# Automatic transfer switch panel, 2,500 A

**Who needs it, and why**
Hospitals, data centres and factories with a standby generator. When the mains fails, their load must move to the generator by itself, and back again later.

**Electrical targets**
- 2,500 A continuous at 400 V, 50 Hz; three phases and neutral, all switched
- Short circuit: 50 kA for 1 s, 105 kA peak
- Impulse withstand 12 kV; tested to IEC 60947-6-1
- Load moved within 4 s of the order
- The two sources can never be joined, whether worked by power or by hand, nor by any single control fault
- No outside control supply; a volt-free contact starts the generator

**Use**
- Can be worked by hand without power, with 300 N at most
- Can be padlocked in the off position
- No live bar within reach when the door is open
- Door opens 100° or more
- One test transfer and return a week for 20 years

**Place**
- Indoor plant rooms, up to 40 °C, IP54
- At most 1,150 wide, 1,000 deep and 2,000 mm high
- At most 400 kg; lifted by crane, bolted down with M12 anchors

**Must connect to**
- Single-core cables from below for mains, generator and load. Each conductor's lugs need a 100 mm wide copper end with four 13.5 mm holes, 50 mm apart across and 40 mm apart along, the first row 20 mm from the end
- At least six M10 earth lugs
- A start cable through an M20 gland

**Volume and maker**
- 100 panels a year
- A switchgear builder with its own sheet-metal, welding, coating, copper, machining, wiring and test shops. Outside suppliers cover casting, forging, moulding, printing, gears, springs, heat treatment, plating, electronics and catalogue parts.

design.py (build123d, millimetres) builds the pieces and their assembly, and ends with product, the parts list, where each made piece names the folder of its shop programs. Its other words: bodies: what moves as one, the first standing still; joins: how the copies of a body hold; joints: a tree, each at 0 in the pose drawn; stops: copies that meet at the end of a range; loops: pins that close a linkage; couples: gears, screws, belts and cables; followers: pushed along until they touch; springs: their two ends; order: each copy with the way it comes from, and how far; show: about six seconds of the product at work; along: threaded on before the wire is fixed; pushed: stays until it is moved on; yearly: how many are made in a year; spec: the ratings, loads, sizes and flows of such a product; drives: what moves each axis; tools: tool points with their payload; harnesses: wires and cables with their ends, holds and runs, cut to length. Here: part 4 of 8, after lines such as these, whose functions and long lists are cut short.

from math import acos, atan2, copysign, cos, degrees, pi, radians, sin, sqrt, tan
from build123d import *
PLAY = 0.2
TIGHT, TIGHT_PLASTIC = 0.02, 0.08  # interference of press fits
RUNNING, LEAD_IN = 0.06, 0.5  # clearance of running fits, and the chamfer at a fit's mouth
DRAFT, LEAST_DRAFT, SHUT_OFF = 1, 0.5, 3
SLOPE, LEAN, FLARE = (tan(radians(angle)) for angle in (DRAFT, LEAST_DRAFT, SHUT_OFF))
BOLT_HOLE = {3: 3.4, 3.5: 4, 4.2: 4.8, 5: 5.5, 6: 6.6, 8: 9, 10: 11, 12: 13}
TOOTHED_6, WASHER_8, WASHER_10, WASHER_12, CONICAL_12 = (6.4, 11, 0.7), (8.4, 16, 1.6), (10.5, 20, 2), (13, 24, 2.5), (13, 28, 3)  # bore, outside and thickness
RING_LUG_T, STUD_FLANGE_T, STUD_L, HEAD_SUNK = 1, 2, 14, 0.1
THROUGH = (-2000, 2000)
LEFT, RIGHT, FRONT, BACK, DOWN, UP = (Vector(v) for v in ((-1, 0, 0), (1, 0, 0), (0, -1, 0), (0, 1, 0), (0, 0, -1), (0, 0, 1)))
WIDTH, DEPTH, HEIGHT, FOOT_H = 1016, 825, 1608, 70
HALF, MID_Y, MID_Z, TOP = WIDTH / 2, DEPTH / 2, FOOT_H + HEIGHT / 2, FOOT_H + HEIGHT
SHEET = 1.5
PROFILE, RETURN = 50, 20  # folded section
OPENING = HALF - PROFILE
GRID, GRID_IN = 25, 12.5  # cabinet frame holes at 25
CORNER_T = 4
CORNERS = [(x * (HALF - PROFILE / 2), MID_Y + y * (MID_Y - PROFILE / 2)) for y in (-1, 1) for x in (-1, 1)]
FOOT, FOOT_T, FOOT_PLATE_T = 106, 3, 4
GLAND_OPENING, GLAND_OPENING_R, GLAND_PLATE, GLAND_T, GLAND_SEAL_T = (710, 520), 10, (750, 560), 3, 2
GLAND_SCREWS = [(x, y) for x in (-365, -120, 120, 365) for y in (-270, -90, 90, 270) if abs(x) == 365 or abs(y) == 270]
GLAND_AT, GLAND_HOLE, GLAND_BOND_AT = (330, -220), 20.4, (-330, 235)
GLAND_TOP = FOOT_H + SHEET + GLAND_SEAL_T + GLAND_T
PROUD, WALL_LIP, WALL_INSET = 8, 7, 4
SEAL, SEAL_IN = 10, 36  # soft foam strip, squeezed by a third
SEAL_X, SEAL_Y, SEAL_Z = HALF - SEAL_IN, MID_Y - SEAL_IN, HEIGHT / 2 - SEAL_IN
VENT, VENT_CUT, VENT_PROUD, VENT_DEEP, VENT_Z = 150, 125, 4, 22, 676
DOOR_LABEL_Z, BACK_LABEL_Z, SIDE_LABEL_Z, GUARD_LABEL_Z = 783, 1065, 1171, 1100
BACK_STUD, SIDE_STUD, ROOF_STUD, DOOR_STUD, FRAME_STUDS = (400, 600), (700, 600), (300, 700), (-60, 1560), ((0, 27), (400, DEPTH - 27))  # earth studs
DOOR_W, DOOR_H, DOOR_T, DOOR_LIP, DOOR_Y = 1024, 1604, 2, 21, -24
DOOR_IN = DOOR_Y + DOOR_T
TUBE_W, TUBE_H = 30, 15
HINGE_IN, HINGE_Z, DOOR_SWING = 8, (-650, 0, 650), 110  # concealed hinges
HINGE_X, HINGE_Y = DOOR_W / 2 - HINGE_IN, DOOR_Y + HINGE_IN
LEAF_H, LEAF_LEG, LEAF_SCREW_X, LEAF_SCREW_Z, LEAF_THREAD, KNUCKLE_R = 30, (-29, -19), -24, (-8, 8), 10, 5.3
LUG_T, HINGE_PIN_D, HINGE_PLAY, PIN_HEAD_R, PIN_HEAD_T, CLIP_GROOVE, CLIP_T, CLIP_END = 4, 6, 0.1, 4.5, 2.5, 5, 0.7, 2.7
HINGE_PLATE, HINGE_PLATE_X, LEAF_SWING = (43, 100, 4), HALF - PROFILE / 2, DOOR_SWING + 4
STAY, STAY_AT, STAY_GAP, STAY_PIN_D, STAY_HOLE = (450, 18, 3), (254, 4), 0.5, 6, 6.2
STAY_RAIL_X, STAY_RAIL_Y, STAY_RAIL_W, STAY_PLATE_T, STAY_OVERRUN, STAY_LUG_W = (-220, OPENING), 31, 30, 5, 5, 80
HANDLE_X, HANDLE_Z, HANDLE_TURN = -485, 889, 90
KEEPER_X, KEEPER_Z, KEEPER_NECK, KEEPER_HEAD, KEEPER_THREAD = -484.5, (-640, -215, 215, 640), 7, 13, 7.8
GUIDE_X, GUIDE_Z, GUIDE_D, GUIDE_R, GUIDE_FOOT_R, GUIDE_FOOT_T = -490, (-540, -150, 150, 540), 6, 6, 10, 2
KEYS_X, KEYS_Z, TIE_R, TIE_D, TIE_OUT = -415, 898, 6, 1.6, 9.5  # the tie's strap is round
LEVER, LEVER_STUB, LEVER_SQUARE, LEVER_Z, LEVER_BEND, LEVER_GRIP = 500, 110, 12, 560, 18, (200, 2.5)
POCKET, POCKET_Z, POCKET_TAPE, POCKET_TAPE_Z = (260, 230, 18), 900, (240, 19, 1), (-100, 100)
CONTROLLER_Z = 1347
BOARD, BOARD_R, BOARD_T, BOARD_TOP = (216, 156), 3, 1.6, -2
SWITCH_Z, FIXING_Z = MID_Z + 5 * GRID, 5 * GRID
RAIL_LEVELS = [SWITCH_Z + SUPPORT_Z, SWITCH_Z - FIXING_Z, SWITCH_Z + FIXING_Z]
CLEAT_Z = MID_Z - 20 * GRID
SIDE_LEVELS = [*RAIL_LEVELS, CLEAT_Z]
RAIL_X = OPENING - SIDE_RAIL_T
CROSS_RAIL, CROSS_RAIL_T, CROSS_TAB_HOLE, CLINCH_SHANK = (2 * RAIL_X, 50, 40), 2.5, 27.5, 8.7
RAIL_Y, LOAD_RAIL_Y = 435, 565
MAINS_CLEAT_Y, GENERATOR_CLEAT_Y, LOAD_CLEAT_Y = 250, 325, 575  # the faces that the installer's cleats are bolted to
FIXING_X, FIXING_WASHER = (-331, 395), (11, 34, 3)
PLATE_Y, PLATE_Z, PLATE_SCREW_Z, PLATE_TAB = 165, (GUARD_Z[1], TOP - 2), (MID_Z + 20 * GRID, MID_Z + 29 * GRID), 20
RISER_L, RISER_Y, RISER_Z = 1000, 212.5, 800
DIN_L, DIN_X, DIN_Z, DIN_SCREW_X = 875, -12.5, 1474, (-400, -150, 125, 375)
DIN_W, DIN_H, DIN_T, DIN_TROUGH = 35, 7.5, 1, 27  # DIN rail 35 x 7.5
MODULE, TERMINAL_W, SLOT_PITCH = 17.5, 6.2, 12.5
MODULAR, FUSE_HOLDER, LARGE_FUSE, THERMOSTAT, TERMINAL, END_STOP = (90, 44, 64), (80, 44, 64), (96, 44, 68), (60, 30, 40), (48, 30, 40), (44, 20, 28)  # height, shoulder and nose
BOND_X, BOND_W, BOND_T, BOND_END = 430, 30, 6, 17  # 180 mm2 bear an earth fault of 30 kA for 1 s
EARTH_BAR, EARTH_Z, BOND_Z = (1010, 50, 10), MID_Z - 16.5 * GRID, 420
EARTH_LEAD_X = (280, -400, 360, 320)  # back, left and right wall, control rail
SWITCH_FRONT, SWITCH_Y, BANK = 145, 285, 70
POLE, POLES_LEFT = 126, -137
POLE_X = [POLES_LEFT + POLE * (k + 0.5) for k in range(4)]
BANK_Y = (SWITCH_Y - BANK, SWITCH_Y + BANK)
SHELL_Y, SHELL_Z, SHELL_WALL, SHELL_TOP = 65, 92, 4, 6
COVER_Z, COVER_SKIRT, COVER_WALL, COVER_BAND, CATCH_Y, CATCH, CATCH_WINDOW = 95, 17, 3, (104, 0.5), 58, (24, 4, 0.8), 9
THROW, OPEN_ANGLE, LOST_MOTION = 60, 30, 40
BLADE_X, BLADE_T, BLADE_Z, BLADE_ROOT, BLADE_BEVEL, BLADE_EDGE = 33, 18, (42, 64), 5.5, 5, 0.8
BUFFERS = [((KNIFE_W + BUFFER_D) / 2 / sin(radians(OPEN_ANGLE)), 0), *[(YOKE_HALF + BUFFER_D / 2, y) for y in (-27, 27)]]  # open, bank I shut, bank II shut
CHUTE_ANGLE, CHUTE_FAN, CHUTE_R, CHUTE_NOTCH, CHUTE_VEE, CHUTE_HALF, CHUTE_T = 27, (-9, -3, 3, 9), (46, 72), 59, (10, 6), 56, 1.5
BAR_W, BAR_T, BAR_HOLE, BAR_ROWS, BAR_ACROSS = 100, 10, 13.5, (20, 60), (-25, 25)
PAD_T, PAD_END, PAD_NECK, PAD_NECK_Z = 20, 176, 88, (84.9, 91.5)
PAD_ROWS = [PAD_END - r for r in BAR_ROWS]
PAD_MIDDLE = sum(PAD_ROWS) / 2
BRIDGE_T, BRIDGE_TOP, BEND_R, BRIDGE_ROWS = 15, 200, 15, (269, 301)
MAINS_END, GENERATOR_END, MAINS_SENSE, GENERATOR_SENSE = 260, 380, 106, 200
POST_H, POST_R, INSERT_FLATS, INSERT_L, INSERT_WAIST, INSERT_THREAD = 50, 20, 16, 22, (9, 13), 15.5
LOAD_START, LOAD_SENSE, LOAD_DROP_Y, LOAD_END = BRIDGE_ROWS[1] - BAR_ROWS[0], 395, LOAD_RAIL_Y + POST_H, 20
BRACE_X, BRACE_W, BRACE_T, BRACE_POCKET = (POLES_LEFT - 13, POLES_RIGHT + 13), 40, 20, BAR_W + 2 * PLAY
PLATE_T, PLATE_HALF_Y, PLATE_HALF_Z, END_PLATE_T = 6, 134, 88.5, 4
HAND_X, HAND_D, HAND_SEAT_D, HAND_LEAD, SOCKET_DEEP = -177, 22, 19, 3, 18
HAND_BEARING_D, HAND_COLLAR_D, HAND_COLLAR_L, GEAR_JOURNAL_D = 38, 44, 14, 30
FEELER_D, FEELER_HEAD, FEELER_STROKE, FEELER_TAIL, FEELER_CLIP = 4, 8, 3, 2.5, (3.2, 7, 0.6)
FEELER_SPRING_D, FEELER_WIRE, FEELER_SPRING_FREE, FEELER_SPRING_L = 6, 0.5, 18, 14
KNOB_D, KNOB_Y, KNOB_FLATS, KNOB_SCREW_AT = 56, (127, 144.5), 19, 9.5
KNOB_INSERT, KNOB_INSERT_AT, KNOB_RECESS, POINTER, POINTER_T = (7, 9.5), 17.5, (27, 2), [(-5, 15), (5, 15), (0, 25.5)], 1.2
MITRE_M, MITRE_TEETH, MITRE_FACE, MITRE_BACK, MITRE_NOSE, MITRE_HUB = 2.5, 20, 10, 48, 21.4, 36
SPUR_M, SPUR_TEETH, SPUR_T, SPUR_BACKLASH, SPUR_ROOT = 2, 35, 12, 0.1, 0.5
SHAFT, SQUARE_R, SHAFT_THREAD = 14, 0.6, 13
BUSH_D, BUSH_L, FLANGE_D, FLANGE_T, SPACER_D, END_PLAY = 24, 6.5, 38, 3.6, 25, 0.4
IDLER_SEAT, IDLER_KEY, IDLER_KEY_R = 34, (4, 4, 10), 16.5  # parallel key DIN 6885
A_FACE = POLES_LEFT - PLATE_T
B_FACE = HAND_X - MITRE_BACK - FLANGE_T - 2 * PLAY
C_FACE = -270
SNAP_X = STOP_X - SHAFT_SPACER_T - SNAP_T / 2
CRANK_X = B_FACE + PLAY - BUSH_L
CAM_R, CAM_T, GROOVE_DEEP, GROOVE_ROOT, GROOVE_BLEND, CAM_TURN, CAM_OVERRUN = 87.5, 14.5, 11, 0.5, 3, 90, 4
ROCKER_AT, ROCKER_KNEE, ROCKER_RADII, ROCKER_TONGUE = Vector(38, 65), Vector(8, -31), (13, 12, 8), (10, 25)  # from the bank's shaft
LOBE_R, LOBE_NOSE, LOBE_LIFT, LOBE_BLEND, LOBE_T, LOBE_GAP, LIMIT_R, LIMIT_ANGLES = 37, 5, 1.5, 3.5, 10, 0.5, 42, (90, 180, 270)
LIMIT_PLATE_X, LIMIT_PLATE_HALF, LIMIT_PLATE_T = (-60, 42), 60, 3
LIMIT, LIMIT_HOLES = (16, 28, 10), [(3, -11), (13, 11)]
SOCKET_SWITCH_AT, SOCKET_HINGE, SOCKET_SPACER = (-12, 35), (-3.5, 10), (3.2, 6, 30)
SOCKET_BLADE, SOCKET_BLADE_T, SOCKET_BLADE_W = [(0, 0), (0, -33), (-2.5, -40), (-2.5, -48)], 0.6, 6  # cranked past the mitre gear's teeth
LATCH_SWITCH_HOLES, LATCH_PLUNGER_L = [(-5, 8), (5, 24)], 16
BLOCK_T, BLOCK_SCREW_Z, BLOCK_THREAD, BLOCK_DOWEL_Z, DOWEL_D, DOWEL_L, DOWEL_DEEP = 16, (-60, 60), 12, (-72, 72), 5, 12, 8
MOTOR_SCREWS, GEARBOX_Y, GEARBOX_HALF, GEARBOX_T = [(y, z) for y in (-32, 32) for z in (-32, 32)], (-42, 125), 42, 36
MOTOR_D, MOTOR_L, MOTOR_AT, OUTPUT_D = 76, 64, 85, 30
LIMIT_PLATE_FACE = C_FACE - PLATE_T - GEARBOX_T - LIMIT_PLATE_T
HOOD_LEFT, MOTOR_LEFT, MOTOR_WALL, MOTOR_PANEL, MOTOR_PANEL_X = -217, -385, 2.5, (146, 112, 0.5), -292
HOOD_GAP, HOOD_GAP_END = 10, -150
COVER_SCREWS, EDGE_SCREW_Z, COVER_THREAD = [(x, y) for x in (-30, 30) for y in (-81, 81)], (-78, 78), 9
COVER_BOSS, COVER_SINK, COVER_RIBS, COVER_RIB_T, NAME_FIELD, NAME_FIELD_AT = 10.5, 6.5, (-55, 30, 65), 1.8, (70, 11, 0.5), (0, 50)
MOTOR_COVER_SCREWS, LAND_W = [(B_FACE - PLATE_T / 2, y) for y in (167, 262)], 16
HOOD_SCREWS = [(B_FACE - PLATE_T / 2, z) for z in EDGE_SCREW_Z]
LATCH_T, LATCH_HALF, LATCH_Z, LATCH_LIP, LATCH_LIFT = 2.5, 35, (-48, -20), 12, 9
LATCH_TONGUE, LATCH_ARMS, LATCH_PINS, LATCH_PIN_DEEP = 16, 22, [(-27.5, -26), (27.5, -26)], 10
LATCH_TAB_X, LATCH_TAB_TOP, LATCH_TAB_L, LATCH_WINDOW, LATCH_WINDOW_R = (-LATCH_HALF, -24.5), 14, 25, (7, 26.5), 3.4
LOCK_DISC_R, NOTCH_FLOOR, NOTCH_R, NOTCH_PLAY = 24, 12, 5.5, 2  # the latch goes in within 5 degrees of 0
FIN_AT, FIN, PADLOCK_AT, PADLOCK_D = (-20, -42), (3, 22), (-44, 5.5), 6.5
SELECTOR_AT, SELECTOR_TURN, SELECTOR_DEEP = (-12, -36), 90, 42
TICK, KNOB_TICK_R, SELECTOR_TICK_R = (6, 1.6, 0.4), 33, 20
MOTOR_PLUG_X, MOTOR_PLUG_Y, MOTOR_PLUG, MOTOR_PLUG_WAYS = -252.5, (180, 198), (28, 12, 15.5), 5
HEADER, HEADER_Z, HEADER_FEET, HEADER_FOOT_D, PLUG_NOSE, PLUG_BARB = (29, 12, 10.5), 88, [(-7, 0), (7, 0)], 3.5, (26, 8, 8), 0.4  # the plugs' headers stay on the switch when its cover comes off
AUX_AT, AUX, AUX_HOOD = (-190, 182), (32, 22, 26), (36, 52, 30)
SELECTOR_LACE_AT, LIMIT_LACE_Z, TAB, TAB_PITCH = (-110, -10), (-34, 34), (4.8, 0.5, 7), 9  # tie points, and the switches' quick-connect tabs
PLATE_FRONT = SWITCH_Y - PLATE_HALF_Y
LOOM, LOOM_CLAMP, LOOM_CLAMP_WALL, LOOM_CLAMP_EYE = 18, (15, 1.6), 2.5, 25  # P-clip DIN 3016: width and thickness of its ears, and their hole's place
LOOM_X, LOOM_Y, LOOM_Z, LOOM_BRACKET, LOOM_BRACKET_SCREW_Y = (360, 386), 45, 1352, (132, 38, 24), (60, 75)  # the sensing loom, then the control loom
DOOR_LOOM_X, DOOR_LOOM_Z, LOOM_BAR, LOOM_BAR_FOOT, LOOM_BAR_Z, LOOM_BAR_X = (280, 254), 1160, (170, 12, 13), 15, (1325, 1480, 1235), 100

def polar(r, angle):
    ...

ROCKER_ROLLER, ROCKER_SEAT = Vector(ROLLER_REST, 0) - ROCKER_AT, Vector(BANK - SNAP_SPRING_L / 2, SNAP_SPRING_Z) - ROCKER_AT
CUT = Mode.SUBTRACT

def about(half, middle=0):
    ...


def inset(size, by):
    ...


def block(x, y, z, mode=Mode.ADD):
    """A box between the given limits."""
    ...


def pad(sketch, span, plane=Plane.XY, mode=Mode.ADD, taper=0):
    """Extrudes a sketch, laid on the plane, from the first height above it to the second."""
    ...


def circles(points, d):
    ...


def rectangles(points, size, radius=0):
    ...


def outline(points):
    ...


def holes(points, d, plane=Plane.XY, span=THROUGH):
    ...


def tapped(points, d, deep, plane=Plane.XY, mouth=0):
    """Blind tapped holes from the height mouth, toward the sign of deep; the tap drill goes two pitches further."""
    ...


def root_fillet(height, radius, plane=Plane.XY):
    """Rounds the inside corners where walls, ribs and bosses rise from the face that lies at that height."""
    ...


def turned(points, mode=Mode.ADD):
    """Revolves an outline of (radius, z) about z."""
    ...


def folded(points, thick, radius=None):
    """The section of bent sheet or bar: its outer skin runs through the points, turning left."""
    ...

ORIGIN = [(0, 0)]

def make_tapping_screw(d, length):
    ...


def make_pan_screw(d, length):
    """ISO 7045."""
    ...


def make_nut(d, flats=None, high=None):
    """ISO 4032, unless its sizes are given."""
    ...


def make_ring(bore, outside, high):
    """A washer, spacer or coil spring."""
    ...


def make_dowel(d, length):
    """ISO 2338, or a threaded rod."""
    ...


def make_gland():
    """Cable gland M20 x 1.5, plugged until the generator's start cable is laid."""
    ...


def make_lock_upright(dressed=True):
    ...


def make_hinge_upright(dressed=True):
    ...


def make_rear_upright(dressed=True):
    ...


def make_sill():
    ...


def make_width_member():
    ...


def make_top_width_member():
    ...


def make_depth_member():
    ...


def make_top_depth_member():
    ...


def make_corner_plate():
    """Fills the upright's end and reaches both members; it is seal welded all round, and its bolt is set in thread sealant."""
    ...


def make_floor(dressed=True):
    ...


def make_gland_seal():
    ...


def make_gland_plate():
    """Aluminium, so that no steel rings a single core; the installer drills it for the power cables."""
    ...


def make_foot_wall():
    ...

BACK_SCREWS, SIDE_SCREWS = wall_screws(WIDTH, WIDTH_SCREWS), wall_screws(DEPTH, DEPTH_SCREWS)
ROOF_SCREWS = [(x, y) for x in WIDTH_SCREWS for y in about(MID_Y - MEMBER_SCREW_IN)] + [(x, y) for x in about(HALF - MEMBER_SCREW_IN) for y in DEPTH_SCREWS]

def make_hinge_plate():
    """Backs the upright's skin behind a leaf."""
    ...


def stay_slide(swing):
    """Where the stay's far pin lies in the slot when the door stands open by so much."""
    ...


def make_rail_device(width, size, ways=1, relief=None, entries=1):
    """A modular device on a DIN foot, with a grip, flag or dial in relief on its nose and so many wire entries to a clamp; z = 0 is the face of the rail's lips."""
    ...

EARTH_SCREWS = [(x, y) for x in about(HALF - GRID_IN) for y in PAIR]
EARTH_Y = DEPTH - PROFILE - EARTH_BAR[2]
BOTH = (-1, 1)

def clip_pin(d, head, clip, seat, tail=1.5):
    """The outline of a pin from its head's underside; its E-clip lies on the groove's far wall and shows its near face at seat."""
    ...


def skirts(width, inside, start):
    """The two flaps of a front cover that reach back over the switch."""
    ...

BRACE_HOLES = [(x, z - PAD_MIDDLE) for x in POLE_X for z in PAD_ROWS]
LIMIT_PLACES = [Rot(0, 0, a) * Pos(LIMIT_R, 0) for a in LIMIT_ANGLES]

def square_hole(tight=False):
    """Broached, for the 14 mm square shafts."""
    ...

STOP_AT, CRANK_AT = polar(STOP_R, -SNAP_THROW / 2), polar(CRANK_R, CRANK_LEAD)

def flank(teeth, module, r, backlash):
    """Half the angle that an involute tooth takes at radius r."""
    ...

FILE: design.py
def make_mitre_gear(broached=False):
    """A stock mitre gear, its apex at the origin; it is broached for the hand shaft's square and its hub ground to a journal, or has a keyed seat for the idler."""
    pitch = MITRE_M * MITRE_TEETH / 2
    cone = pitch * sqrt(2)
    small = 1 - MITRE_FACE / cone
    heel = Plane((0, 0, 2 * pitch), x_dir=(1, 0, -1), z_dir=(1, 0, 1))
    radii = (cone - 1.5 * MITRE_M, cone, cone + MITRE_M)
    rise, fall = ([heel.from_local_coords(polar(r, s * flank(MITRE_TEETH * sqrt(2), MITRE_M, r, 0.2))) for r in radii] for s in BOTH)
    ends = [Face(Wire([Edge.make_three_point_arc(*[v * f for v in rise]), Edge.make_line(rise[2] * f, fall[2] * f), Edge.make_three_point_arc(*[v * f for v in fall[::-1]]), Edge.make_line(fall[0] * f, rise[0] * f)])) for f in (0.995, small + 0.005)]
    root = heel.from_local_coords((cone - 1.25 * MITRE_M, 0))
    seat, shoulder = ((GEAR_JOURNAL_D - RUNNING) / 2, MITRE_BACK - HAND_COLLAR_L - LEAD_IN) if broached else ((IDLER_SEAT + TIGHT) / 2, MITRE_BACK - SPUR_T)
    with BuildPart() as p:
        turned([(0, MITRE_NOSE), (2 * pitch * small - MITRE_NOSE, MITRE_NOSE), (root.X * small, root.Z * small), (root.X, root.Z), (MITRE_HUB / 2, 2 * pitch - MITRE_HUB / 2), (MITRE_HUB / 2, MITRE_BACK), (0, MITRE_BACK)])
        with PolarLocations(0, MITRE_TEETH, 180 / MITRE_TEETH if broached else 0):
            add(loft(ends, ruled=True, mode=Mode.PRIVATE))
        turned([(seat, shoulder), (MITRE_HUB, shoulder), (MITRE_HUB, MITRE_BACK), (seat, MITRE_BACK)], CUT)
        if broached:
            square_hole(True)
        else:
            holes(ORIGIN, BUSH_D)
            pad(rectangles([(-IDLER_KEY_R, 0)], IDLER_KEY), about(IDLER_KEY[2] / 2, MITRE_BACK - SPUR_T / 2), mode=CUT)
    return p.part


KNOB_SEAT, HAND_END = BANK_Y[0] - KNOB_Y[1], BANK_Y[0] - KNOB_Y[0] - 2
HAND_R, HAND_SEAT_R = HAND_D / 2 - RUNNING, HAND_SEAT_D / 2
LOCK_DISC_Z = (BANK_Y[0] - PLATE_FRONT + PLAY, BANK_Y[0] - PLATE_FRONT + PLAY + LATCH_T)
HAND_OUTLINE = [(0, MITRE_NOSE), (HAND_SEAT_R - HAND_LEAD, MITRE_NOSE), (HAND_SEAT_R, MITRE_NOSE + HAND_LEAD), (HAND_SEAT_R, MITRE_BACK), (HAND_R - LEAD_IN, MITRE_BACK), (HAND_R, MITRE_BACK + LEAD_IN),
                (HAND_R, LOCK_DISC_Z[0]), (LOCK_DISC_R, LOCK_DISC_Z[0]), (LOCK_DISC_R, LOCK_DISC_Z[1]), (HAND_R, LOCK_DISC_Z[1]), (HAND_R, HAND_END - LEAD_IN), (HAND_R - LEAD_IN, HAND_END), (0, HAND_END)]
SOCKET_FLOOR = HAND_END - SOCKET_DEEP
SOCKET_BORES = [(LEVER_SQUARE + 0.5, SOCKET_FLOOR - FEELER_STROKE), (FEELER_SPRING_D + 0.5, SOCKET_FLOOR - FEELER_SPRING_L), (FEELER_D + PLAY, MITRE_NOSE - 1)]  # diameter and end
FEELER_OUTLINE = clip_pin(FEELER_D, (FEELER_HEAD, FEELER_STROKE), FEELER_CLIP, SOCKET_FLOOR - MITRE_NOSE, FEELER_TAIL)


def latch_notch():
    return rectangles([(0, -LOCK_DISC_R)], (LATCH_TONGUE + 2 * NOTCH_PLAY, 2 * (LOCK_DISC_R - NOTCH_FLOOR)), NOTCH_R)


def make_hand_shaft():
    """z is the distance in front of the mitre gears' apex; the lever's 12 mm square goes into its end, a square drives the gear, and two flats turn the knob. At 0 the padlock latch enters the notch in its disc."""
    with BuildPart() as p:
        turned(HAND_OUTLINE)
        pad(rectangles(ORIGIN, (LEVER_SQUARE + PLAY,) * 2), (SOCKET_FLOOR, HAND_END), mode=CUT)
        for d, end in SOCKET_BORES:
            holes(ORIGIN, d, span=(end, HAND_END))
        for s in BOTH:
            block((s * KNOB_FLATS / 2, s * HAND_D), THROUGH, (KNOB_SEAT, HAND_END), CUT)
            block((s * SHAFT / 2, s * HAND_D), THROUGH, (MITRE_NOSE, MITRE_BACK), CUT)
            block(THROUGH, (s * SHAFT / 2, s * HAND_D), (MITRE_NOSE, MITRE_BACK), CUT)
        pad(latch_notch(), LOCK_DISC_Z, mode=CUT)
    return p.part


BEARING_FRONT, BEARING_STEP = BANK_Y[0] - PLATE_FRONT, MITRE_BACK + PLAY
BEARING_BACK, BEARING_SEAT_R = BEARING_STEP - HAND_COLLAR_L, HAND_BEARING_D / 2 + 1.5 * TIGHT
BEARING_OUTSIDE = [(BEARING_SEAT_R - LEAD_IN, BEARING_FRONT), (BEARING_SEAT_R, BEARING_FRONT - 2 * LEAD_IN), (BEARING_SEAT_R, BEARING_STEP), (HAND_COLLAR_D / 2, BEARING_STEP), (HAND_COLLAR_D / 2, BEARING_BACK)]
BEARING_BORES = [(GEAR_JOURNAL_D / 2 + LEAD_IN, BEARING_BACK), (GEAR_JOURNAL_D / 2, BEARING_BACK + LEAD_IN), (GEAR_JOURNAL_D / 2, BEARING_STEP), (HAND_D / 2, BEARING_STEP), (HAND_D / 2, BEARING_FRONT)]


def make_hand_bearing():
    """Pressed into the front block from behind, and greased. The hand shaft runs in its small bore, and the mitre gear's hub, close to the teeth, in the large one."""
    with BuildPart() as p:
        turned(BEARING_OUTSIDE + BEARING_BORES)
    return p.part


def make_feeler_pin():
    """Lies through the hand shaft. The lever pushes it onto the socket switch, which cuts the motor."""
    with BuildPart() as p:
        turned(FEELER_OUTLINE)
    return p.part


def make_feeler_spring():
    return make_ring(FEELER_SPRING_D - 2 * FEELER_WIRE, FEELER_SPRING_D, FEELER_SPRING_L)


def make_knob():
    """Points to I, 0 or II."""
    high = KNOB_Y[1] - KNOB_Y[0]
    with BuildPart() as p:
        pad(circles(ORIGIN, KNOB_D), (0, high))
        fillet(p.edges().group_by(Axis.Z)[-1], 2)
        pad(outline(POINTER), (high, high + POINTER_T))
        with BuildSketch():
            Circle(HAND_D / 2 + 0.1)
            Rectangle(KNOB_FLATS + PLAY, KNOB_D, mode=Mode.INTERSECT)
        extrude(amount=high, mode=CUT)
        # The set screw and its threaded insert
        holes([(0, KNOB_SCREW_AT)], BOLT_HOLE[5], Plane.YZ, (0, -KNOB_D))
        holes([(0, KNOB_SCREW_AT)], KNOB_INSERT[0] - TIGHT_PLASTIC, Plane.YZ, (-KNOB_INSERT_AT, -KNOB_D))
        holes(ORIGIN, KNOB_RECESS[0], span=(high - KNOB_RECESS[1], high))
    return p.part


BLOCK_ENDS = (B_FACE - HAND_X, A_FACE - HAND_X)
LATCH_SWITCH_AT = Vector(sum(LATCH_TAB_X) / 2, LATCH_TAB_TOP + LATCH_LIFT + 1)
LATCH_SWITCH_SCREWS = [LATCH_SWITCH_AT + (-x, y) for x, y in LATCH_SWITCH_HOLES]


def latch_window():
    return rectangles([(LATCH_SWITCH_AT.X, sum(LATCH_WINDOW) / 2)], (LATCH_TAB_X[1] - LATCH_TAB_X[0] + 3 * PLAY, LATCH_WINDOW[1] - LATCH_WINDOW[0]), LATCH_WINDOW_R)


def dowel_holes(points, deep, plane=Plane.XY, mouth=0):
    """Reamed tight; the drill goes a little further."""
    holes(points, DOWEL_D - TIGHT, plane, (mouth, mouth + deep))
    holes(points, DOWEL_D - 0.2, plane, (mouth, mouth + deep + copysign(1, deep)))


def make_front_block():
    """Sets the plates to each other on dowels and holds the hand shaft's bearing; z = 0 is its front, x = 0 the shaft."""
    with BuildPart() as p:
        block(BLOCK_ENDS, about(PLATE_HALF_Z), (PLAY - BLOCK_T, 0))
        holes(ORIGIN, HAND_BEARING_D)
        dowel_holes(LATCH_PINS, -LATCH_PIN_DEEP)
        tapped(COVER_SCREWS, 3, -COVER_THREAD)
        pad(latch_window(), THROUGH, mode=CUT)
        tapped(LATCH_SWITCH_SCREWS, 3, COVER_THREAD, mouth=PLAY - BLOCK_T)
        for x, way in zip(BLOCK_ENDS, (1, -1)):
            tapped([(z, -BLOCK_T / 2) for z in BLOCK_SCREW_Z], 5, way * BLOCK_THREAD, Plane.YZ, x)
            dowel_holes([(z, -BLOCK_T / 2) for z in BLOCK_DOWEL_Z], way * DOWEL_DEEP, Plane.YZ, x)
    return p.part


COVER_T = PLATE_FRONT - SWITCH_FRONT
LATCH_SLOT = about(LATCH_HALF + 0.3), (LATCH_Z[0] - 0.3, LATCH_Z[0] + LATCH_LIFT + 4)


def ticks(centre, radius, angles):
    """The marks that a knob points to, at angles from upright."""
    with BuildSketch() as s, Locations(*[Pos(centre) * Rot(0, 0, 90 + a) * Pos(radius, 0) for a in angles]):
        SlotOverall(*TICK[:2])
    return s.sketch


def make_mechanism_cover():
    """z is out of the switch's front, x = 0 the hand shaft. Its ticks mark I, 0 and II; its fin takes the padlock."""
    size = (POLES_LEFT - HOOD_LEFT - 2 * PLAY, 2 * COVER_Z)
    with BuildPart() as p:
        pad(rectangles(ORIGIN, size), (-COVER_T, 0), taper=DRAFT)
        chamfer(p.edges().group_by(Axis.Z)[-1], 0.8)
        pad(rectangles(ORIGIN, inset(size, COVER_Z - SHELL_Z - PLAY)), (-COVER_T, -COVER_WALL), mode=CUT, taper=DRAFT)
        skirts(size[0], SHELL_Z + PLAY, COVER_T)
        pad(circles(COVER_SCREWS, COVER_BOSS), (-COVER_WALL, -COVER_T), taper=DRAFT)
        pad(rectangles([(0, y) for y in COVER_RIBS], (size[0] - 2, COVER_RIB_T)), (-COVER_WALL, -COVER_T), taper=DRAFT)
        root_fillet(-COVER_WALL, 0.8)
        pad(rectangles([NAME_FIELD_AT], NAME_FIELD), (-NAME_FIELD[2], 0), mode=CUT)
        pad(ticks((0, 0), KNOB_TICK_R, (-CAM_TURN, 0, CAM_TURN)), (-TICK[2], 0), mode=CUT)
        block(*LATCH_SLOT, THROUGH, CUT)
        pad(rectangles([FIN_AT], FIN, 1), (0, LATCH_LIP), taper=DRAFT)
        holes([PADLOCK_AT], PADLOCK_D, Plane.YZ)
        pad(circles(ORIGIN, HAND_D + 1.2), (0, -COVER_T), mode=CUT, taper=DRAFT)
        holes(COVER_SCREWS, BOLT_HOLE[3])
        pad(circles(COVER_SCREWS, COVER_SINK), (0, -COVER_WALL), mode=CUT, taper=DRAFT)
    return p.part


def make_padlock_latch():
    """Slides on the front block behind the cover. Lifted by its lip, its tongue locks the hand shaft, and a padlock through the fin keeps it up.
    Its tab is guided in the block's window, and behind it presses the latch switch, which cuts the motor. Bent hot, then hardened to a yield of 900 MPa."""
    tip = -LOCK_DISC_R - LEAD_IN
    with BuildPart() as p:
        pad(folded([(LATCH_Z[0], LATCH_LIP), (LATCH_Z[0], -COVER_T), (LATCH_Z[1], -COVER_T)], LATCH_T), about(LATCH_HALF), Plane.YZ)
        pad(folded([(LATCH_TAB_TOP, -COVER_T - LATCH_TAB_L), (LATCH_TAB_TOP, LATCH_T - COVER_T), (LATCH_Z[1], LATCH_T - COVER_T)], LATCH_T), LATCH_TAB_X, Plane.YZ)
        block(about(LATCH_ARMS), (tip - LATCH_LIFT, 0), THROUGH, CUT)
        pad(rectangles([(0, tip - LATCH_LIFT)], (LATCH_TONGUE, 2 * LATCH_LIFT), 1.5), (-COVER_T, LATCH_T - COVER_T))
        block(about(FIN[0] / 2 + 0.4, FIN_AT[0]), THROUGH, (-LEAD_IN, LATCH_LIP), CUT)
        with BuildSketch(), Locations(*[(x, y - LATCH_LIFT / 2) for x, y in LATCH_PINS]):
            SlotCenterToCenter(LATCH_LIFT, DOWEL_D + 0.3, 90)
        extrude(amount=-COVER_T, mode=CUT)
    return p.part


HOOD_IN = SHELL_Z - COVER_WALL
PLATE_BACK = SWITCH_Y + PLATE_HALF_Y


def make_hood():
    """Sheet, bent hot round the mechanism, its ends under the front cover's flaps; x and y as in the cabinet, z from the switch's middle."""
    ends, back = (HOOD_LEFT + PLAY, POLES_LEFT - PLAY), PLATE_BACK + COVER_WALL
    with BuildPart() as p:
        pad(folded([(PLATE_FRONT + 1, -SHELL_Z), (back, -SHELL_Z), (back, SHELL_Z), (PLATE_FRONT + 1, SHELL_Z)], COVER_WALL), ends, Plane.YZ)
        block((C_FACE + 1, ends[0]), (PLATE_BACK, back), about(HOOD_IN - COVER_WALL - 1))
        block((HOOD_LEFT, HOOD_GAP_END), about(HOOD_GAP / 2, SWITCH_Y), (0, SHELL_Z), CUT)  # the gap between the two banks' housings
        holes(HOOD_SCREWS, BOLT_HOLE[3], Plane.XZ)
        pad(rectangles([AUX_AT], inset(AUX, -0.15)), (-SHELL_Z, -HOOD_IN), mode=CUT)
    return p.part


MOTOR_BOX, MOTOR_BOX_AT = (RAIL_Y - SWITCH_FRONT, 2 * SHELL_Z), ((SWITCH_FRONT + RAIL_Y) / 2, 0)
MOTOR_ROOM = inset(MOTOR_BOX, MOTOR_WALL)
MOTOR_BACK = Plane((HOOD_LEFT, PLATE_BACK + COVER_WALL, 0), z_dir=polar(1, 90 + SHUT_OFF))  # the mould's halves shut on the open back
MOTOR_FRONT = Plane((MOTOR_PANEL_X, SWITCH_FRONT + (HOOD_LEFT - MOTOR_PANEL_X) * SLOPE, 0), x_dir=polar(1, -DRAFT), z_dir=polar(1, -90 - DRAFT))


def motor_cover_outside():
    """Drafted toward its closed left end."""
    pad(rectangles([MOTOR_BOX_AT], MOTOR_BOX), (HOOD_LEFT, MOTOR_LEFT), Plane.YZ, taper=DRAFT)
    split(bisect_by=MOTOR_BACK, keep=Keep.BOTTOM)
    fillet(edges().group_by(Axis.X)[0], 4)


def motor_cover_inside(mode=Mode.ADD):
    pad(rectangles([MOTOR_BOX_AT], MOTOR_ROOM, 4), (HOOD_LEFT, MOTOR_LEFT + COVER_WALL), Plane.YZ, mode, DRAFT)


def make_motor_cover():
    """Open at the back, where the motor plate's foot closes it, so that it comes off to the front; x and y as in the cabinet, z from the switch's middle."""
    with BuildPart() as p:
        motor_cover_outside()
        motor_cover_inside(CUT)
        root_fillet(MOTOR_LEFT + COVER_WALL, 1, Plane.YZ)
        pad(rectangles(ORIGIN, MOTOR_PANEL, 2), about(MOTOR_PANEL[2]), MOTOR_FRONT, CUT)
        pad(ticks(SELECTOR_AT, SELECTOR_TICK_R, about(SELECTOR_TURN / 2)), (0, -MOTOR_PANEL[2] - TICK[2]), MOTOR_FRONT, CUT)
        holes([SELECTOR_AT], 22.4, MOTOR_FRONT, about(2 * MOTOR_WALL))  # 22 mm hole
        holes(MOTOR_COVER_SCREWS, BOLT_HOLE[3], span=about(SHELL_Z))
        pad(rectangles([(MOTOR_PLUG_X, y) for y in MOTOR_PLUG_Y], inset(MOTOR_PLUG, -0.15)), (0, SHELL_Z), mode=CUT)
    return p.part


def make_gear_motor_case():
    """z = 0 is its mounting face."""
    with BuildPart() as p:
        pad(rectangles([(sum(GEARBOX_Y) / 2, 0)], (GEARBOX_Y[1] - GEARBOX_Y[0], 2 * GEARBOX_HALF), 10), (-GEARBOX_T, 0))
        pad(circles([(MOTOR_AT, 0)], MOTOR_D), (-GEARBOX_T - MOTOR_L, -GEARBOX_T))
        fillet(p.edges().group_by(Axis.Z)[0], 5)
        holes(ORIGIN, OUTPUT_D + 0.1)
        holes(MOTOR_SCREWS, BOLT_HOLE[6])
    return p.part


def make_gear_motor_output():
    with BuildPart() as p:
        pad(circles(ORIGIN, OUTPUT_D), (-GEARBOX_T - LIMIT_PLATE_T - LOBE_GAP + PLAY, -0.4))
        square_hole()
    return p.part


LIMIT_TABS = Plane((LIMIT[0], 0, LIMIT[2] / 2), x_dir=BACK, z_dir=RIGHT)
LATCH_TABS = Plane((-LIMIT[0] / 2, LIMIT[1] - TAB_PITCH, LIMIT[2] / 2), x_dir=BACK, z_dir=LEFT)
SOCKET_TABS = Plane(Vector(LIMIT) / 2, x_dir=RIGHT, z_dir=BACK)
SELECTOR_TABS = Plane((0, 0, -SELECTOR_DEEP), x_dir=BACK, z_dir=DOWN)


def tabs(face):
    """A switch's two quick-connect tabs, 4.8 x 0.5."""
    pad(rectangles([(x, 0) for x in about(TAB_PITCH / 2)], TAB), (0, TAB[2]), face)


def make_limit_switch():
    """A miniature snap switch; its plunger stands out of x = 0."""
    with BuildPart() as p:
        block((0, LIMIT[0]), about(LIMIT[1] / 2), (0, LIMIT[2]))
        holes(LIMIT_HOLES, 3.1)
        holes([(0, LIMIT[2] * 0.7)], 4.1, Plane.YZ, (0, 8))
        tabs(LIMIT_TABS)
    return p.part


def make_plunger(length):
    """The origin is its tip."""
    with BuildPart() as p:
        pad(circles(ORIGIN, 4), (0, length))
        fillet(p.edges().group_by(Axis.Z)[0], 1.9)
    return p.part


def make_latch_switch():
    """A door switch; its long plunger stands out of y = 0."""
    with BuildPart() as p:
        block(about(LIMIT[0] / 2), (0, LIMIT[1]), (0, LIMIT[2]))
        holes(LATCH_SWITCH_HOLES, 3.1)
        holes([(0, LIMIT[2] / 2)], 4.1, Plane.XZ, (0, -LATCH_PLUNGER_L))
        tabs(LATCH_TABS)
    return p.part

def make_socket_switch():
    """A miniature snap switch with two ears for its hinged blade."""
    with BuildPart() as p:
        block((0, LIMIT[0]), about(LIMIT[1] / 2), (0, LIMIT[2]))
        block((SOCKET_HINGE[0] - 2.5, 0), about(2.5, SOCKET_HINGE[1]), (0, LIMIT[2]))
        block((-LIMIT[0], 0), THROUGH, about(SOCKET_BLADE_W / 2 + 0.1, LIMIT[2] / 2), CUT)
        holes(LIMIT_HOLES, 3.1)
        holes([SOCKET_HINGE], 2.1)
        tabs(SOCKET_TABS)
    return p.part


def make_socket_switch_blade():
    ahead, behind = ([(x + skin, y) for x, y in SOCKET_BLADE] for skin in about(SOCKET_BLADE_T / 2))
    with BuildPart() as p:
        pad(circles(ORIGIN, 2), about(LIMIT[2] / 2))
        pad(outline(ahead + behind[::-1]), about(SOCKET_BLADE_W / 2))
    return p.part


def make_selector_body():
    """22 mm device."""
    with BuildPart() as p:
        turned([(0, -SELECTOR_DEEP), (10, -SELECTOR_DEEP), (10, -14), (11, -14), (11, 0), (14.5, 0), (14.5, 4), (13.5, 6), (8.1, 6), (8.1, -6), (0, -6)])
        tabs(SELECTOR_TABS)
    return p.part


def make_selector_knob():
    with BuildPart() as p:
        turned([(0, -5.9), (8, -5.9), (8, 6.1), (12, 6.1), (12, 9), (0, 9)])
        pad(rectangles([Rot(0, 0, SELECTOR_TURN / 2)], (6, 26), 2), (9, 21))
    return p.part


# ------------------------------------------------------------------ Places


def facing(at, out, x=None):
    return Location(Plane(at, x_dir=x, z_dir=out))


def front(x, y, z):
    """x to the right, y up, z toward the viewer."""
    return facing((x, y, z), FRONT, RIGHT)


def side(x, y=SWITCH_Y, z=SWITCH_Z, angle=0):
    """x to the back, y up, z to the right."""
    return facing((x, y, z), RIGHT, BACK) * Rot(0, 0, angle)


def on(place, points, z=0, turn=Rot()):
    return [place * Pos(*tuple(p)[:2], z) * turn for p in points]


OVER = Rot(180, 0, 0)
BANKS = (0, 1)

# Frame
UPRIGHTS = [Pos(x, y, MID_Z) * Rot(0, 0, 90 * k) for k, (x, y) in enumerate(((-HALF, 0), (HALF, 0), (HALF, DEPTH), (-HALF, DEPTH)))]
END_FOR_END = Rot(0, 0, 90) * OVER
WIDTH_MEMBERS = [side(0, y, z, 90 * k) for k, (y, z) in enumerate(((0, FOOT_H), (DEPTH, FOOT_H), (DEPTH, TOP), (0, TOP)))]
DEPTH_MEMBERS = [front(x, MID_Y, z) * Rot(0, 0, 90 * k) for k, (x, z) in enumerate(((-HALF, FOOT_H), (HALF, FOOT_H), (HALF, TOP), (-HALF, TOP)))]
CORNER_TURNS = (0, 90, 270, 180)
CORNER_PLATES = [Pos(*at, z) * Rot(0, 0, angle) * turn for z, turn in ((FOOT_H, Rot()), (TOP, END_FOR_END)) for at, angle in zip(CORNERS, CORNER_TURNS)]
FEET = [Pos(x * (HALF + PROUD - FOOT / 2), MID_Y + y * (MID_Y - FOOT / 2)) * Rot(0, 0, 180 * (y > 0)) for y in BOTH for x in BOTH]
FLOOR = Pos(0, MID_Y, FOOT_H)
GLAND = Pos(GLAND_AT[0], MID_Y + GLAND_AT[1], GLAND_TOP)

# Walls and door
BACK_WALL = front(0, DEPTH + PROUD, MID_Z)
SIDE_WALLS = [facing((s * (HALF + PROUD), MID_Y, MID_Z), LEFT * s, BACK) for s in BOTH]
ROOF = facing((0, MID_Y, TOP + PROUD), DOWN, RIGHT)
DOOR = facing((0, DOOR_Y, MID_Z), BACK, LEFT)
PANEL_SCREWS = [on(BACK_WALL, BACK_SCREWS), *[on(wall, SIDE_SCREWS) for wall in SIDE_WALLS], on(ROOF, ROOF_SCREWS)]
WALL_SCREWS = [at for wall in PANEL_SCREWS[:3] for at in wall]
SEALED = [BACK_WALL * Pos(0, 0, SHEET), *[wall * Pos(0, 0, SHEET) for wall in SIDE_WALLS], ROOF * Pos(0, 0, SHEET), DOOR * Pos(0, 0, DOOR_T + TUBE_H)]


def seals(rings):
    """Two opposite strips of each ring: (panel, how far out they lie, their direction)."""
    return [SEALED[k] * Rot(0, 0, angle + turn) * Pos(0, out - SEAL / 2) for k, out, angle in rings for turn in (0, 180)]


UPRIGHT_SEALS = [(0, SEAL_X, 90), (1, SEAL_Y, 90), (2, SEAL_Y, 90), (4, SEAL_X, 90)]
WIDTH_SEALS = [(0, SEAL_Z, 0), (3, SEAL_Y, 0), (4, SEAL_Z, 0)]
DEPTH_SEALS = [(1, SEAL_Z, 0), (2, SEAL_Z, 0), (3, SEAL_X, 90)]
EXIT = facing((-HALF - PROUD, MID_Y, MID_Z + VENT_Z), LEFT, FRONT)
FAN = facing((HALF + PROUD, MID_Y, MID_Z - VENT_Z), RIGHT, BACK)
LABELS = [front(0, DOOR_Y, DOOR_LABEL_Z), facing((0, DEPTH + PROUD, BACK_LABEL_Z), BACK, LEFT),
          *[facing((s * (HALF + PROUD), MID_Y, SIDE_LABEL_Z), RIGHT * s, BACK * s) for s in BOTH]]
STUD_IN = PROUD - SHEET
EARTH_STUDS = [facing((BACK_STUD[0], DEPTH + STUD_IN, BACK_STUD[1]), FRONT, DOWN), *[facing((s * (HALF + STUD_IN), *SIDE_STUD), LEFT * s, DOWN) for s in BOTH],
               facing((*ROOF_STUD, TOP + STUD_IN), DOWN, RIGHT), facing((DOOR_STUD[0], DOOR_IN, DOOR_STUD[1]), BACK, DOWN),
               *[facing((*at, TOP - SHEET), DOWN, lead) for at, lead in zip(FRAME_STUDS, (RIGHT, LEFT))]]
HINGES = [Pos(HINGE_X, HINGE_Y, MID_Z + z) for z in HINGE_Z]
HINGE_PINS = [at * Pos(0, 0, LEAF_H / 2 + LUG_T) * OVER for at in HINGES]
STAY_RAIL_Z = FOOT_H + PROFILE
STAY_Z = STAY_RAIL_Z + STAY_PLATE_T + STAY_GAP
STAY_LUG = Pos(*STAY_AT, STAY_Z + STAY[2] + STAY_GAP)
STAY_LINK = facing((*STAY_AT, STAY_Z), UP, stay_slide(0) - Vector(STAY_AT))
STAY_PINS = [STAY_LUG * Pos(0, 0, STAY_PLATE_T) * OVER, Pos(stay_slide(0) + UP * (STAY_Z + STAY[2])) * OVER]
GUIDES = [facing((GUIDE_X, DOOR_IN, MID_Z + z), BACK, DOWN) for z in GUIDE_Z]
KEEPERS = [front(KEEPER_X, 0, MID_Z + z) for z in KEEPER_Z]
HANDLE = front(HANDLE_X, DOOR_Y, HANDLE_Z)
KEYS = front(KEYS_X, DOOR_Y, KEYS_Z)
STOWED = facing((0, DOOR_IN, LEVER_Z), BACK, LEFT)
PLANS = facing((0, DOOR_IN, POCKET_Z), BACK, LEFT)
LOOM_STUDS = [facing((x - s * LOOM_CLAMP_EYE, DOOR_IN, DOOR_LOOM_Z), BACK, RIGHT * s) for s, x in zip(BOTH, DOOR_LOOM_X)]
LOOM_CLAMPS = [at * Pos(0, 0, STUD_FLANGE_T) for at in LOOM_STUDS] + [facing((x + s * LOOM_CLAMP_EYE, LOOM_Y, LOOM_Z), FRONT, LEFT * s) for s, x in zip(BOTH, LOOM_X)]
LOOM_BARS = [facing((x, DOOR_IN + LOOM_BAR[2], z), FRONT, along) for x, z, along in zip((DOOR_LOOM_X[0], LOOM_BAR_X, LOOM_BAR_X), LOOM_BAR_Z, (UP, LEFT, LEFT))]
CONTROLLER = front(0, DOOR_Y, CONTROLLER_Z)
BOARD_BACK = BOARD_TOP - BOARD_T

# Rails and controls
SIDE_RAILS = [facing((s * RAIL_X, MID_Y, z), RIGHT * s, BACK) for z in SIDE_LEVELS for s in BOTH]
CROSS_RAILS = [facing((0, RAIL_Y, z), BACK, RIGHT) for z in RAIL_LEVELS] + [front(0, LOAD_RAIL_Y, RAIL_LEVELS[2])]
CLEAT_RAILS = [facing((0, MAINS_CLEAT_Y, CLEAT_Z), BACK, RIGHT), front(0, GENERATOR_CLEAT_Y, CLEAT_Z), *[front(0, LOAD_CLEAT_Y, z) for z in (CLEAT_Z, RAIL_LEVELS[0])]]


def from_outside(y, z, span=GRID):
    """Two screws through the side rails on either side, one above the other."""
    return [facing((s * OPENING, y, level), RIGHT * s) for s in BOTH for level in about(span / 2, z)]


CROSS_RAIL_BOLTS, CLEAT_RAIL_SCREWS = ([at for _, y, z in ((rail * Pos(0, 0, hole)).position for rail in rails) for at in from_outside(y, z)] for rails, hole in ((CROSS_RAILS, CROSS_TAB_HOLE), (CLEAT_RAILS, GRID_IN)))


def on_din_rail(xs):
    return [front(x, PLATE_Y - DIN_H, DIN_Z) for x in xs]


RISER = facing((RAIL_X, RISER_Y, RISER_Z), LEFT, UP)
RISER_SCREW_Z = [z + GRID / 2 for z in RAIL_LEVELS]
EARTH = front(0, DEPTH - PROFILE, EARTH_Z)
EARTH_LUGS = [facing((x, EARTH_Y, EARTH_Z), FRONT, lead) for x, lead in zip(EARTH_LEAD_X, (UP, UP, UP, DOWN))]
BOND_LUGS = [at * Pos(0, 0, STUD_FLANGE_T) for at in EARTH_STUDS]
EARTH_BOLTS = [(at * Rot(0, 0, 90), EARTH_BAR[2] + SHEET) for at in on(EARTH, EARTH_SCREWS, EARTH_BAR[2])]
BOND_BOLTS = [*[(front(x, EARTH_Y - BOND_T, EARTH_Z), EARTH_BAR[2] + BOND_T) for x in (BOND_X, GLAND_BOND_AT[0])],
              (Pos(GLAND_BOND_AT[0], MID_Y + GLAND_BOND_AT[1], GLAND_TOP - GLAND_T) * OVER, GLAND_T + BOND_T),
              *[(front(BOND_X, RAIL_Y - BOND_T, z), BOND_T + CROSS_RAIL_T) for z in RAIL_LEVELS[:2]]]

# Poles
POLES = [(b, Vector(x, BANK_Y[b], SWITCH_Z)) for b in BANKS for x in POLE_X]


def shaft(bank, x):
    """On a bank's square shaft."""
    return side(x, BANK_Y[bank])


def mirrored(bank, x):
    """For flat pieces, which are turned over on the rear bank."""
    return side(x, BANK_Y[bank]) * Rot(0, 180 * bank, 0)


ROTORS = [shaft(b, at.X) * Rot(0, 0, -BOTH[b] * OPEN_ANGLE) for b, at in POLES]
KNIFE_PAIRS = [at * turn * Pos(0, 0, -BLADE_X) for at in ROTORS for turn in (Rot(), OVER)]  # z runs toward the pole's middle
KNIVES = [at * turn for at in KNIFE_PAIRS for turn in (OVER, Rot())]
BUFFER_PLACES = [place for b, at in POLES for place in on(shaft(b, at.X), (BUFFERS[0], BUFFERS[1 + b]))]
ARC_PACKS = [Pos(at) * Rot(90 + CHUTE_ANGLE * BOTH[b] + end, 0, 0) for b, at in POLES for end in (0, 180)]
BARS = [Pos(x, 0, SWITCH_Z) for x in POLE_X]
MAINS_Y, GENERATOR_Y = BANK_Y[0] - PAD_T / 2 - 2 * BAR_T, BANK_Y[1] + PAD_T / 2
LOAD_TOP = BRIDGE_TOP + 2 * BAR_T


def bolt_row(y, heights, out, grip):
    return [(facing((x + dx, y, SWITCH_Z + z), out), grip) for x in POLE_X for dx in BAR_ACROSS for z in heights]


BOLTED = {
    "front pads": bolt_row(BANK_Y[0] - PAD_T / 2, PAD_ROWS, FRONT, PAD_T + BRIDGE_T),
    "rear pads": bolt_row(BANK_Y[1] + PAD_T / 2, PAD_ROWS, BACK, PAD_T + BRIDGE_T),
    "load bars": bolt_row(BRIDGE_ROWS[1], [LOAD_TOP], UP, BRIDGE_T + 2 * BAR_T),
    "mains pads": bolt_row(BANK_Y[0] + PAD_T / 2, [-z for z in PAD_ROWS], BACK, PAD_T + 2 * BAR_T),
    "generator pads": bolt_row(GENERATOR_Y + 2 * BAR_T, [-z for z in PAD_ROWS], BACK, PAD_T + 2 * BAR_T),
    "mains cables": bolt_row(MAINS_Y + 2 * BAR_T, [BAR_ROWS[0] - MAINS_END], BACK, 2 * BAR_T),
    "generator cables": bolt_row(GENERATOR_Y + 2 * BAR_T, [BAR_ROWS[0] - GENERATOR_END], BACK, 2 * BAR_T),
    "load cables": bolt_row(LOAD_DROP_Y + 2 * BAR_T, [LOAD_END + BAR_ROWS[0]], BACK, 2 * BAR_T),
}
BRIDGE_JOINTS, BAR_JOINTS = list(BOLTED)[:3], list(BOLTED)[3:]
BRIDGE_BOLTS, BAR_BOLTS = ([bolt for row in rows for bolt in BOLTED[row]] for rows in (BRIDGE_JOINTS, BAR_JOINTS))
MAINS_SUPPORT = facing((0, BANK_Y[0] + PAD_T / 2, SWITCH_Z - PAD_MIDDLE), BACK, RIGHT)
BRACE_BOLTS = on(MAINS_SUPPORT, BRACE_HOLES, BRACE_T)
SUPPORTS = [CROSS_RAILS[k] * OVER for k in (0, 3)]
POSTS = [at * Pos(x, 0) for at in SUPPORTS for x in POLE_X]
POST_FEET = [at * OVER * Pos(0, 0, CROSS_RAIL_T) for at in POSTS]
POST_HEADS = [at * Pos(0, 0, POST_H + 2 * BAR_T + BRACE_T) for at in POSTS]
SENSE = [facing((x, y, SWITCH_Z - z), out, DOWN) for y, z, out in ((MAINS_Y, MAINS_SENSE, FRONT), (GENERATOR_Y + 2 * BAR_T, GENERATOR_SENSE, BACK)) for x in POLE_X]
LOAD_TAPS = [facing((x, LOAD_SENSE, SWITCH_Z + LOAD_TOP), UP, BACK) for x in POLE_X]
SENSE_LUGS = LOAD_TAPS[::3]
# Each stud's place on its rail, and the thickness of the ear that it carries
FIXINGS = [(front(x, RAIL_Y, z), grip) for x, grip in zip(FIXING_X, (PLATE_T, END_PLATE_T)) for z in RAIL_LEVELS[1:]]
FIXING_SEATS = [at * Pos(0, 0, grip) for at, grip in FIXINGS]

# Mechanism
APEX = Vector(HAND_X, BANK_Y[0], SWITCH_Z)
HAND = front(*APEX)
FACE = front(HAND_X, SWITCH_FRONT, SWITCH_Z)
MOTOR = side(C_FACE - PLATE_T)
ROCKERS = [mirrored(b, SNAP_X) * Pos(ROCKER_AT) for b in BANKS]
ROLLERS = [at * Pos(ROCKER_ROLLER) for at in ROCKERS]
SNAP_SEATS = [(at * Pos(ROCKER_SEAT)).position for at in ROCKERS]
CRANK_PINS = [facing((mirrored(b, CRANK_X) * Pos(CRANK_AT)).position, LEFT) for b in BANKS]
LIMIT_PLATE = side(LIMIT_PLATE_FACE) * OVER
LIMITS = [LIMIT_PLATE * at for at in LIMIT_PLACES]
PLUNGERS = [at * Pos(LOBE_R + LOBE_LIFT * (a == 180) - LIMIT_R, 0, LIMIT[2] * 0.7) * Rot(0, 90, 0) for at, a in zip(LIMITS, LIMIT_ANGLES)]
BLOCK_BACK = front(HAND_X, PLATE_FRONT + BLOCK_T - PLAY, SWITCH_Z)
LATCH_SWITCH = BLOCK_BACK * Pos(LATCH_SWITCH_AT) * Rot(0, 180, 0)
LATCH_PLUNGER = BLOCK_BACK * Pos(LATCH_SWITCH_AT.X, LATCH_TAB_TOP, -LIMIT[2] / 2) * Rot(-90, 0, 0)
SOCKET_SWITCH = shaft(0, A_FACE - SOCKET_SPACER[2] - LIMIT[2]) * Pos(SOCKET_SWITCH_AT)
SOCKET_BLADE_AT = SOCKET_SWITCH * Pos(*SOCKET_HINGE, LIMIT[2] / 2)
FEELER_SEATS = [APEX + FRONT * z for z in (SOCKET_FLOOR - FEELER_SPRING_L, SOCKET_FLOOR)]
SELECTOR = Pos(0, 0, SWITCH_Z) * MOTOR_FRONT.location * Pos(*SELECTOR_AT, -MOTOR_PANEL[2])
MOTOR_PLUGS = [Pos(MOTOR_PLUG_X, y, SWITCH_Z + HEADER_Z) for y in MOTOR_PLUG_Y]
HEADERS = [at * Rot(0, 0, 180 * k) for k, at in enumerate(MOTOR_PLUGS)]
AUX_PLUG = Pos(*AUX_AT, SWITCH_Z - SHELL_Z) * OVER


def at_each(places, piece):
    return [at * piece for at in places]


def lifted(places, z):
    return [at * Pos(0, 0, z) for at in places]


def centred_dowel(at, d, length):
    return at * Pos(0, 0, -length / 2) * make_dowel(d, length)


def nut_side(bolts, z=0):
    return [at * OVER * Pos(0, 0, grip + z) for at, grip in bolts]


if __name__ == "__main__":
    rail_screw, duct_screw, case_screw, small_screw = make_tapping_screw(5.5, 13), make_tapping_screw(4.2, 9.5), make_tapping_screw(3.5, 32), make_tapping_screw(2.9, 9.5)
    cover_screw, washer_8 = make_pan_screw(3, 10), make_ring(*WASHER_8)
    fuse_holder, flag = make_rail_device(MODULE, FUSE_HOLDER, 1, rectangles([(0, 15)], (13, 5)), 2), rectangles([(0, 8)], (10, 5))
    assembly = Compound(children=[
        UPRIGHTS[0] * make_lock_upright(),  # Lock upright-1
        UPRIGHTS[1] * make_hinge_upright(),  # Hinge upright-1
        *at_each([facing((HINGE_PLATE_X, SHEET, MID_Z + z), BACK, RIGHT) for z in HINGE_Z], make_hinge_plate()),  # Hinge plate
        *at_each(UPRIGHTS[2:], make_rear_upright()),  # Rear upright
        WIDTH_MEMBERS[0] * make_sill(),  # Sill-1
        *at_each([WIDTH_MEMBERS[1], WIDTH_MEMBERS[3] * END_FOR_END], make_width_member()),  # Width member
        WIDTH_MEMBERS[2] * make_top_width_member(),  # Top width member-1
        *at_each([DEPTH_MEMBERS[0] * END_FOR_END, DEPTH_MEMBERS[1]], make_depth_member()),  # Depth member
        *at_each(DEPTH_MEMBERS[2:], make_top_depth_member()),  # Top depth member
        *at_each(CORNER_PLATES, make_corner_plate()),  # Corner plate
        *at_each(lifted(CORNER_PLATES, CORNER_T), make_nut(12, 19, 10)),  # Weld nut
        FLOOR * make_floor(),  # Floor-1
        FLOOR * Pos(0, 0, SHEET) * make_gland_seal(),  # Gland plate gasket-1
        Pos(0, MID_Y, GLAND_TOP - GLAND_T) * make_gland_plate(),  # Gland plate-1
        *at_each(on(Pos(0, MID_Y), GLAND_SCREWS, GLAND_TOP), rail_screw),  # Gland plate screw
        GLAND * make_gland(),  # Cable gland-1
        GLAND * OVER * Pos(0, 0, GLAND_T) * make_nut(20, 26, 5),  # Gland nut-1
        *at_each(FEET, make_foot_wall()),  # Foot wall
